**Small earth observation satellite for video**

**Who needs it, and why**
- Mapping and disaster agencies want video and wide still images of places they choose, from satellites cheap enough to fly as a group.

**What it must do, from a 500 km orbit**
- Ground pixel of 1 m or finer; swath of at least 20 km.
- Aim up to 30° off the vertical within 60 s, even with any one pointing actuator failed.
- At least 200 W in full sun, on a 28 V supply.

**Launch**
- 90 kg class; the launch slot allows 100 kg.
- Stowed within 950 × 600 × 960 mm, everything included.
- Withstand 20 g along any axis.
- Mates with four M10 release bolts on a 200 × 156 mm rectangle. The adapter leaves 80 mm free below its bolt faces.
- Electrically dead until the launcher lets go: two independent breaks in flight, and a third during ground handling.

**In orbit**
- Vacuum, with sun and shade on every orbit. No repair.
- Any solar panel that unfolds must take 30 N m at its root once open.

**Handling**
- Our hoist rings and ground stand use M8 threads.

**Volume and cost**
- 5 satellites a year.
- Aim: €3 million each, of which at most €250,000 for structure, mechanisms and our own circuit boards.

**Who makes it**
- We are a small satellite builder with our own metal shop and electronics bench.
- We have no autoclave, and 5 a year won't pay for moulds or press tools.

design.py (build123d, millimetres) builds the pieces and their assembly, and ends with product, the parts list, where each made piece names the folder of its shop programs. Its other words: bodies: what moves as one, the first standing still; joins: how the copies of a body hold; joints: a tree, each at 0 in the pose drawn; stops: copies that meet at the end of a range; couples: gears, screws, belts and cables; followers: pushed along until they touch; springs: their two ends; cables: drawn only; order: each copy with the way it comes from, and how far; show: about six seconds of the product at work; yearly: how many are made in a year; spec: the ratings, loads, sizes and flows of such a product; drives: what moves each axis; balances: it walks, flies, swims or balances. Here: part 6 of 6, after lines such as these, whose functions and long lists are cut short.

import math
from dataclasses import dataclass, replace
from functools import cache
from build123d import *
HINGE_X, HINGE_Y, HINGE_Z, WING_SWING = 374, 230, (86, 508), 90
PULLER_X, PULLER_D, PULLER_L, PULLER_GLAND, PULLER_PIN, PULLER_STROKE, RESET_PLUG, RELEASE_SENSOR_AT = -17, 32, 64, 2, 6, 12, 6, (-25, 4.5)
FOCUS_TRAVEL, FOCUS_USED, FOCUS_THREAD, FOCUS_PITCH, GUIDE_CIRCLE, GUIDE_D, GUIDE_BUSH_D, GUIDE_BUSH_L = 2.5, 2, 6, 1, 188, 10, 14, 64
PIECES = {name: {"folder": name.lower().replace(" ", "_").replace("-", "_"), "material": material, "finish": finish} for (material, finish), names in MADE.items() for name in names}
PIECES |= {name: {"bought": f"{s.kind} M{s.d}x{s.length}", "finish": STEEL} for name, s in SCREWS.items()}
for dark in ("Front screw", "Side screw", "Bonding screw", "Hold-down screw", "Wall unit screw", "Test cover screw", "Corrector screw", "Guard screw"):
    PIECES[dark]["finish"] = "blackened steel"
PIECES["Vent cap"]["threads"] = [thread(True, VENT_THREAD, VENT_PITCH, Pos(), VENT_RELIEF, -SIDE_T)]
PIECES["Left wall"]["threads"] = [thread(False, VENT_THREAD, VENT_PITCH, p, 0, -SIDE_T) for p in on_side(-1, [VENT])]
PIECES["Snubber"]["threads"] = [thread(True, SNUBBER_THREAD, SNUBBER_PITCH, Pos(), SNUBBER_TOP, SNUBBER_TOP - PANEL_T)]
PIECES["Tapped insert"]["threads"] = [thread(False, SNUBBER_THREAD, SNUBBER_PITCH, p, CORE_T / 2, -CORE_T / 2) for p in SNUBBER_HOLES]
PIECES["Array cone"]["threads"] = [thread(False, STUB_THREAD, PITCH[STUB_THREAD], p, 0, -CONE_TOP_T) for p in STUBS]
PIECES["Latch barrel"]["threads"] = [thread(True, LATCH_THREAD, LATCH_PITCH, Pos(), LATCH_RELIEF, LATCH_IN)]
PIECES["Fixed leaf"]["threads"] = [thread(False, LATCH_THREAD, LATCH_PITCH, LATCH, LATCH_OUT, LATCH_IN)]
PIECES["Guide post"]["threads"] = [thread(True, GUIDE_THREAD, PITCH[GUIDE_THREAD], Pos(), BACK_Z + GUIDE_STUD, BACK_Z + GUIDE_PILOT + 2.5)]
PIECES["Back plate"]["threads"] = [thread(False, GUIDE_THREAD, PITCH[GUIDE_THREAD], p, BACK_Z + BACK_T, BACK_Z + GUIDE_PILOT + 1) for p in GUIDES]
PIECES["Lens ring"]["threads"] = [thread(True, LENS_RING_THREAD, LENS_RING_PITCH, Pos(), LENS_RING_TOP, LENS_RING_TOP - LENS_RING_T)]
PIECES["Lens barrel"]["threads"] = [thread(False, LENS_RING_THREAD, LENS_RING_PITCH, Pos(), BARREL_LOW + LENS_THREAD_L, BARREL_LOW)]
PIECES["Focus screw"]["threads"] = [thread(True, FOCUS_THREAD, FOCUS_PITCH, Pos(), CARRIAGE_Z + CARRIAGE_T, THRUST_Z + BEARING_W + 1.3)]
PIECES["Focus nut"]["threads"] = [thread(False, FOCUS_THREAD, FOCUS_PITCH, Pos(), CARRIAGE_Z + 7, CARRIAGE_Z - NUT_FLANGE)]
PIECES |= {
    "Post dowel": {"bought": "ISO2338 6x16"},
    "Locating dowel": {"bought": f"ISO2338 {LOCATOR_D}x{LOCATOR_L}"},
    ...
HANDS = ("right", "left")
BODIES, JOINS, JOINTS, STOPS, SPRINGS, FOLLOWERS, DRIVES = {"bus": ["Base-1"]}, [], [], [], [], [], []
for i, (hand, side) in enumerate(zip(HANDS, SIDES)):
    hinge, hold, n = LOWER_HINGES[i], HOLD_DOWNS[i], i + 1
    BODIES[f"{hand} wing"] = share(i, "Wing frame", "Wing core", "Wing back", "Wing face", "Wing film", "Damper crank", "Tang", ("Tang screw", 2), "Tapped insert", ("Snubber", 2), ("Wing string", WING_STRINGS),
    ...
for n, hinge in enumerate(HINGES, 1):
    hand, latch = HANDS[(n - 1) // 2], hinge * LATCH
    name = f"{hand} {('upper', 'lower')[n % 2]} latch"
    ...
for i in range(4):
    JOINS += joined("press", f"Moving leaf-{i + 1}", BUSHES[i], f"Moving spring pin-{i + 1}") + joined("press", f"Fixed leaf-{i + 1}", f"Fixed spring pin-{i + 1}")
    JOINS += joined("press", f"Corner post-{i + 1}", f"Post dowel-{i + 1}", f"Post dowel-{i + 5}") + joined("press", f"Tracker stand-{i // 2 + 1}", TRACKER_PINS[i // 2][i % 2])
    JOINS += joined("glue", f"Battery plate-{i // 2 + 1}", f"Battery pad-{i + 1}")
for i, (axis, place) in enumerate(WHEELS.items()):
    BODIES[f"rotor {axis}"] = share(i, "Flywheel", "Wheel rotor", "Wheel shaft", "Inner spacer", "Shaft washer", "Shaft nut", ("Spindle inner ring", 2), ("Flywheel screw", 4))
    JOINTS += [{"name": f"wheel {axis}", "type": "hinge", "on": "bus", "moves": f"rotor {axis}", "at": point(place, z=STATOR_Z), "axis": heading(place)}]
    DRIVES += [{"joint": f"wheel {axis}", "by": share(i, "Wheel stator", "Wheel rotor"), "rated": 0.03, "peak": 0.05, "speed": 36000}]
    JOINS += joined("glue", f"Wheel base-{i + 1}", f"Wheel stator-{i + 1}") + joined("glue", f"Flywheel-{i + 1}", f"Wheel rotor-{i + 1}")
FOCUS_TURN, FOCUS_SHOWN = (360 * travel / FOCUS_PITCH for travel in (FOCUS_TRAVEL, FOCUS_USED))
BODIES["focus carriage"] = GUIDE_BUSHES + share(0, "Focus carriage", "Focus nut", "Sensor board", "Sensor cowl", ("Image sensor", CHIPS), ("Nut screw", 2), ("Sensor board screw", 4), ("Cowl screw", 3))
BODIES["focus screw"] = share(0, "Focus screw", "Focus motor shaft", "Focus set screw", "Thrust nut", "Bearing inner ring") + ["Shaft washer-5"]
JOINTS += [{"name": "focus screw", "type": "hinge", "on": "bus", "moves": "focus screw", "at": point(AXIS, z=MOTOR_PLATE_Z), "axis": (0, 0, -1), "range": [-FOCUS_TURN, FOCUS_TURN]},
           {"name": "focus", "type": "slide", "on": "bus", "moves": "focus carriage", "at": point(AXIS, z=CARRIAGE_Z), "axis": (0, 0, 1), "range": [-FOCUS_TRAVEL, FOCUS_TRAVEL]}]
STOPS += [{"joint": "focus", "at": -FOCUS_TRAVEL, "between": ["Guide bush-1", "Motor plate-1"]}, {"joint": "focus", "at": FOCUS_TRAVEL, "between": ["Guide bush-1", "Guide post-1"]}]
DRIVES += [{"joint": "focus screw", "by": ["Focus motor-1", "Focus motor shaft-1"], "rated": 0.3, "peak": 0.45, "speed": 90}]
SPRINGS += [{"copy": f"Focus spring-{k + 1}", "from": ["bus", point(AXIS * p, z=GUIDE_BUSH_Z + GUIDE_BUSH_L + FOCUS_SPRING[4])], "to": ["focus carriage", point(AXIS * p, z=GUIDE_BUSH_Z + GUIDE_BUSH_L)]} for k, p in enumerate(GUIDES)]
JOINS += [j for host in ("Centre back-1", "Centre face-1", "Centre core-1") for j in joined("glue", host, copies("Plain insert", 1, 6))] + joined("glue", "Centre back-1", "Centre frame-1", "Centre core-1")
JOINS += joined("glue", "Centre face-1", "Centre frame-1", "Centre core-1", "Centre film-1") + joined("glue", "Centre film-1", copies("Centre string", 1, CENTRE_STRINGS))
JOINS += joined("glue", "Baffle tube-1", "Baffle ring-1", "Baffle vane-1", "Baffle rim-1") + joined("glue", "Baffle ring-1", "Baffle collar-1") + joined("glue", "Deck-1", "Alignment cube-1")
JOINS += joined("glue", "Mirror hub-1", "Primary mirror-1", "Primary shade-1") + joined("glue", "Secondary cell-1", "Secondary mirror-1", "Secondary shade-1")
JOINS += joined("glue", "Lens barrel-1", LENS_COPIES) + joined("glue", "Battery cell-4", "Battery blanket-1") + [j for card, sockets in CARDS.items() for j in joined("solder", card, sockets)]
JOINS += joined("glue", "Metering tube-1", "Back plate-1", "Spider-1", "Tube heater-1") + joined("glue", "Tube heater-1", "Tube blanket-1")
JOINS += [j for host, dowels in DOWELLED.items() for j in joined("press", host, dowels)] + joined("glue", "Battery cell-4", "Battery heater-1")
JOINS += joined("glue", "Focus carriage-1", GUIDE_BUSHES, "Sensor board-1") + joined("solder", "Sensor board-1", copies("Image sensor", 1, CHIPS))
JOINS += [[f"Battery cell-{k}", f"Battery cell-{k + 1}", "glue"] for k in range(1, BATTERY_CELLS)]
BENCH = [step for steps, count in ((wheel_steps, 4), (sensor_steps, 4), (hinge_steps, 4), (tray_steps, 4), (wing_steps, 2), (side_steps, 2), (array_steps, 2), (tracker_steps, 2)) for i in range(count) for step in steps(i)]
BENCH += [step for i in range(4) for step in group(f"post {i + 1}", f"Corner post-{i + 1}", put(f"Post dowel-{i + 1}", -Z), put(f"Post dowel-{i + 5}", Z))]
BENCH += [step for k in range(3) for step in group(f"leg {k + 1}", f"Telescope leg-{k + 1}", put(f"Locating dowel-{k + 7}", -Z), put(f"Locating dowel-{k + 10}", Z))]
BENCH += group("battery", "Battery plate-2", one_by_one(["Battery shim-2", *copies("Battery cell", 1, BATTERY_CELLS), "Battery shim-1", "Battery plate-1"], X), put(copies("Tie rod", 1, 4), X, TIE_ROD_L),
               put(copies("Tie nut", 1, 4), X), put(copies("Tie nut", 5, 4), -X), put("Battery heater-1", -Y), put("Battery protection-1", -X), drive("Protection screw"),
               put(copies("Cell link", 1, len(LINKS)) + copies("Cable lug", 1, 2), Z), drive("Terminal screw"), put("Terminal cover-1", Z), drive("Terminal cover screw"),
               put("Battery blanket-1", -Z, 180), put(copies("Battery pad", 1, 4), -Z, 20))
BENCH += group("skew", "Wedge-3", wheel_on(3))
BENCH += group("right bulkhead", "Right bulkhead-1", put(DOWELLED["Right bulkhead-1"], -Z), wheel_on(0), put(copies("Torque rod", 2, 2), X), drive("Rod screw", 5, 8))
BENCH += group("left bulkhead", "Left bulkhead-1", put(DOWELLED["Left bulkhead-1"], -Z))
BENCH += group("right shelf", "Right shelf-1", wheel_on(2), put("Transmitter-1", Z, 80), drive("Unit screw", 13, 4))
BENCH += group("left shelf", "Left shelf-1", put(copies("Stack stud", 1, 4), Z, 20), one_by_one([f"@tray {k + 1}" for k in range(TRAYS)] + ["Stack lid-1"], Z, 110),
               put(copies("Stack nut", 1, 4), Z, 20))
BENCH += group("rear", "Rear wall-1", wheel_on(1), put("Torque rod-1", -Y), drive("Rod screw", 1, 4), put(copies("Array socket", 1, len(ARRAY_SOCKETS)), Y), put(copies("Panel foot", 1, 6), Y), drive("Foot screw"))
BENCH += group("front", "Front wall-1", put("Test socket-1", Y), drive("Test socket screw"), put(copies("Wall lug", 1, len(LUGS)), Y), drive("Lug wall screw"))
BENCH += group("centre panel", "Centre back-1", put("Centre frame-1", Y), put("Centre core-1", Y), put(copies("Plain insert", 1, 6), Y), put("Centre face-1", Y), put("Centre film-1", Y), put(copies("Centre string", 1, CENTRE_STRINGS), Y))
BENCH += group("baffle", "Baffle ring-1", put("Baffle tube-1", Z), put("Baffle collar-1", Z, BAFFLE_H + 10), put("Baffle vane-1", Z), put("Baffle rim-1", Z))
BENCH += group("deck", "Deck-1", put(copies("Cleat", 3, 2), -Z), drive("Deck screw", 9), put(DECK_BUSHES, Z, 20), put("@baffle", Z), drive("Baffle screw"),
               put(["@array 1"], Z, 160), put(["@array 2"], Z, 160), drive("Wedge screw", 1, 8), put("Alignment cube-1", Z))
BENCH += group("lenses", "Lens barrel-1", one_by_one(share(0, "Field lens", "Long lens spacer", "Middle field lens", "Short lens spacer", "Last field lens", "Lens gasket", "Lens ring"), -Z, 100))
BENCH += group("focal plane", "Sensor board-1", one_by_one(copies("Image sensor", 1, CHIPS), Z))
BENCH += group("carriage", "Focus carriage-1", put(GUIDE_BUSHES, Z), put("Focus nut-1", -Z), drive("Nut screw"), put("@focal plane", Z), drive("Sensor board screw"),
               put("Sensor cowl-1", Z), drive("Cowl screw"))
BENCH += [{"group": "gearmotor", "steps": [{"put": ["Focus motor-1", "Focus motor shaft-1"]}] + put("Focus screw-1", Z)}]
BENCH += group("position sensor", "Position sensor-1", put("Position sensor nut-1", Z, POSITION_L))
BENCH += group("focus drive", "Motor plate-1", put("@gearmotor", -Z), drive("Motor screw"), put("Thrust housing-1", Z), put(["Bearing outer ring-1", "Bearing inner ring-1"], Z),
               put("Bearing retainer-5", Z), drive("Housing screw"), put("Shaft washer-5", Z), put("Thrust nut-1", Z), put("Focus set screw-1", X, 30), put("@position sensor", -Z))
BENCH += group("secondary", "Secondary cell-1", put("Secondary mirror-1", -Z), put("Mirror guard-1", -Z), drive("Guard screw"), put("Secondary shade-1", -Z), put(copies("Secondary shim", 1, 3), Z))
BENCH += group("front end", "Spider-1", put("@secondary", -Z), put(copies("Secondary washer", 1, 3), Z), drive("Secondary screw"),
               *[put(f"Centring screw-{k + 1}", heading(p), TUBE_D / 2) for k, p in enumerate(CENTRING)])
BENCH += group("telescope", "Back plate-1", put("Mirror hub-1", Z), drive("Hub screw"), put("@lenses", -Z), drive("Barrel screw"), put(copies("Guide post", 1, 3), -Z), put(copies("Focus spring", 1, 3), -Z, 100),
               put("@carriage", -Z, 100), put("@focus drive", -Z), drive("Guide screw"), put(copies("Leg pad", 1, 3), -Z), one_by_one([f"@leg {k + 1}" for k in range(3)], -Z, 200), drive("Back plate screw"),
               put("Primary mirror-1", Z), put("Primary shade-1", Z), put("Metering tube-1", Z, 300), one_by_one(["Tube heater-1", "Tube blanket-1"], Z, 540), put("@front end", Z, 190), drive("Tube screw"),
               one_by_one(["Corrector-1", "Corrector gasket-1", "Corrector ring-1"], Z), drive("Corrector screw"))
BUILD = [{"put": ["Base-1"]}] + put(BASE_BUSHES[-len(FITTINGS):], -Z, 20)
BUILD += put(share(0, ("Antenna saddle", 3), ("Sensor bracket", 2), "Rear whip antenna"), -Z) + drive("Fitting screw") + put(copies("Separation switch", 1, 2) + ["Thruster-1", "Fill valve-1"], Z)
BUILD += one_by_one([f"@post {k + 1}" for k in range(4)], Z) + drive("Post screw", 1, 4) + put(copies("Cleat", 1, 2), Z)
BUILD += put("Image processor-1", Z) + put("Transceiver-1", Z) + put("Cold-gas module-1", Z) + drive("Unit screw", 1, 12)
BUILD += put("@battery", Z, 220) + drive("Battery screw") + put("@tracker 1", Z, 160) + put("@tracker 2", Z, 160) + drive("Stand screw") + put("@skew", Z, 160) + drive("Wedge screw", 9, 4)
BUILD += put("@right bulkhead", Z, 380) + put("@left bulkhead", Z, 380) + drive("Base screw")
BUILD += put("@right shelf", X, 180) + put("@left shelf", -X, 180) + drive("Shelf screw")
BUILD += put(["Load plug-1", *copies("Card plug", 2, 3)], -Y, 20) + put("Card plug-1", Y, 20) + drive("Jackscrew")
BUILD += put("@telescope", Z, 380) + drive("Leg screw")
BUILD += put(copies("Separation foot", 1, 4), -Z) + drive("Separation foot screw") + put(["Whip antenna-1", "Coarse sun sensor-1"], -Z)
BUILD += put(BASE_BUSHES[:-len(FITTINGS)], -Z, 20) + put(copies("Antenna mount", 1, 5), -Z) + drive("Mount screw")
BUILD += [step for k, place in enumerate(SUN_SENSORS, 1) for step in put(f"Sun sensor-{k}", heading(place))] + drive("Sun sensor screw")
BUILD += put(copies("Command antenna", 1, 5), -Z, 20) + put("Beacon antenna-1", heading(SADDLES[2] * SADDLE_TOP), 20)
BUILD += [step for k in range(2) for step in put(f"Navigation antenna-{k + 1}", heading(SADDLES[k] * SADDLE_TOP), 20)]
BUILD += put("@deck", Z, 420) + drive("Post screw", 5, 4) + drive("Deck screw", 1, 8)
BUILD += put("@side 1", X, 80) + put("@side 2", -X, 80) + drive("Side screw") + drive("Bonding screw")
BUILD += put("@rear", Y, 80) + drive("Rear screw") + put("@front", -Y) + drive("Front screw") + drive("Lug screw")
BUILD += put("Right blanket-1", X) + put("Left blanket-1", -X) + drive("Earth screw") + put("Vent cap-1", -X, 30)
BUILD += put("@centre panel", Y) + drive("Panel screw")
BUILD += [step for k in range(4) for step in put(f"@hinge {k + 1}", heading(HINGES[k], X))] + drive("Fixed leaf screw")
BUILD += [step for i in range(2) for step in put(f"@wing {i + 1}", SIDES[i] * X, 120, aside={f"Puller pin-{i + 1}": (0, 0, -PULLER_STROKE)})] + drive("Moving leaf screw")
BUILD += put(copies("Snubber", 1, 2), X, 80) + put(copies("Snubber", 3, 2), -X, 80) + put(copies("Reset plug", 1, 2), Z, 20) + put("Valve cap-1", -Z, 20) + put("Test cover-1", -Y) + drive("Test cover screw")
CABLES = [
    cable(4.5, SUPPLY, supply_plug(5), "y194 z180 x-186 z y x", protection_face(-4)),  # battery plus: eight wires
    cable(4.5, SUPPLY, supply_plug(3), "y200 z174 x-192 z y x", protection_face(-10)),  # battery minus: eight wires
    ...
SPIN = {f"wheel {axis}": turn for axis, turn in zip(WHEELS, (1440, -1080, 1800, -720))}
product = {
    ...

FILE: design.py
    "pieces": PIECES,
    "bodies": BODIES,
    "joins": JOINS,
    "joints": JOINTS,
    "stops": STOPS,
    "followers": FOLLOWERS,
    "couples": [{"follows": "focus", "drive": "focus screw", "ratio": FOCUS_PITCH / 360, "between": ["Focus nut-1", "Focus screw-1"]}],
    "springs": SPRINGS,
    "drives": DRIVES,
    # Rails
    #   Array, 8.5 A: strings of 42 V, 35 V when hot and aged. Each panel has its socket, cable, shunt switch and diode on the power board.
    #     Comparators that live on the bus ahead of both inhibits shunt one panel after another from 28.3 to 28.7 V, with or without battery or controller; a suppressor clips spikes.
    #   Battery bus, 26 to 28.7 V 20 A: seven cells, protection unit with fuse, two battery cables, the power board's two inhibit switches.
    #     On the ground the umbilical charges and reads the pack at the protection unit.
    #   The power board's rear socket takes battery (8 + 8 contacts), panels (2 + 2 each) and separation switches; its front socket the loads, on 60 of 62 contacts.
    #     Every wire has a contact of its own, which carries 2.5 A of its 5 at most; the board joins the CAN lines.
    #   Switched and fused on the power board: each wheel 2 A (fuse 3 A), drive 2.6 A, payload 2 A, downlink 2.5 A, armed 3 A (fuses 4 A, two contacts each).
    #   Held to 0.8 A by foldback, and cycled after a latch-up, each by its own switch: either computer, radio, attitude units, cold gas, battery heater, which take 0.6 A at most.
    #   3.3 V on every board and 5 V 0.2 A on the drive board, each from its own step-down converter.
    # Loads, their drivers and inputs. Each has the cable that bears its name.
    #   Wheel motors, 2 A peak: the 2.5 A bridge and three Hall latches on each wheel board; supply and CAN in the wheel's cable, joined to both computers at the power board. They brake electrically.
    #   Focus stepper, 0.4 A, torque rods, 0.06 A, and tube heater, 1.1 A: six bridges on the drive board. Battery heater, 0.55 A: its own rail and thermostat.
    #   Pin pullers, 1.5 A each: the power board's arm switch and one of its two fire switches.
    #   Latch, release and focus position sensors, tube thermistors: inputs of the drive board. Seven sun sensors, 0.13 A in all: its 5 V and one serial line that they share.
    #   Star trackers, gyroscope, magnetometer, transceiver: serial lines that both computers share through the cross-strap. Image processor: CAN.
    #   Image sensors: payload rail through the image processor and the focal plane cable. Beam formers: from the transmitter, on their coaxial lines.
    #   Thruster valve: the driver in the cold-gas module, commanded over CAN.
    # Stop circuit: three inhibits break the battery's line, each by its own cable. The safety pin holds the protection unit's switch in the minus leg open
    #   until it is pulled; each separation switch holds one of the two switches in the plus leg open until the launcher lets go.
    "cables": CABLES,
    "order": BENCH + BUILD,
    "show": [
        {"move": {"right release": PULLER_STROKE, "left release": PULLER_STROKE}, "seconds": 0.6},
        {"move": {"right wing": WING_SWING, "left wing": WING_SWING}, "seconds": 2.6},
        {"move": {**SPIN, "focus screw": FOCUS_SHOWN}, "seconds": 1.5},
        {"move": {**{name: 2 * turn for name, turn in SPIN.items()}, "focus screw": -FOCUS_SHOWN / 2}, "seconds": 1.5, "steady": True},
    ],
    "balances": True,  # it flies free; on the ground it is bolted to a stand by its separation feet
    # The load is that of a latched wing at its root, twice what it meets its stops with when the damper is hot.
    "spec": {"grams": 90000, "volts": 28, "hot": {"Tube heater-1": 40, "Battery heater-1": 30}, "loads": [{"joint": f"{hand} wing", "newton_metres": 30} for hand in HANDS]},
}
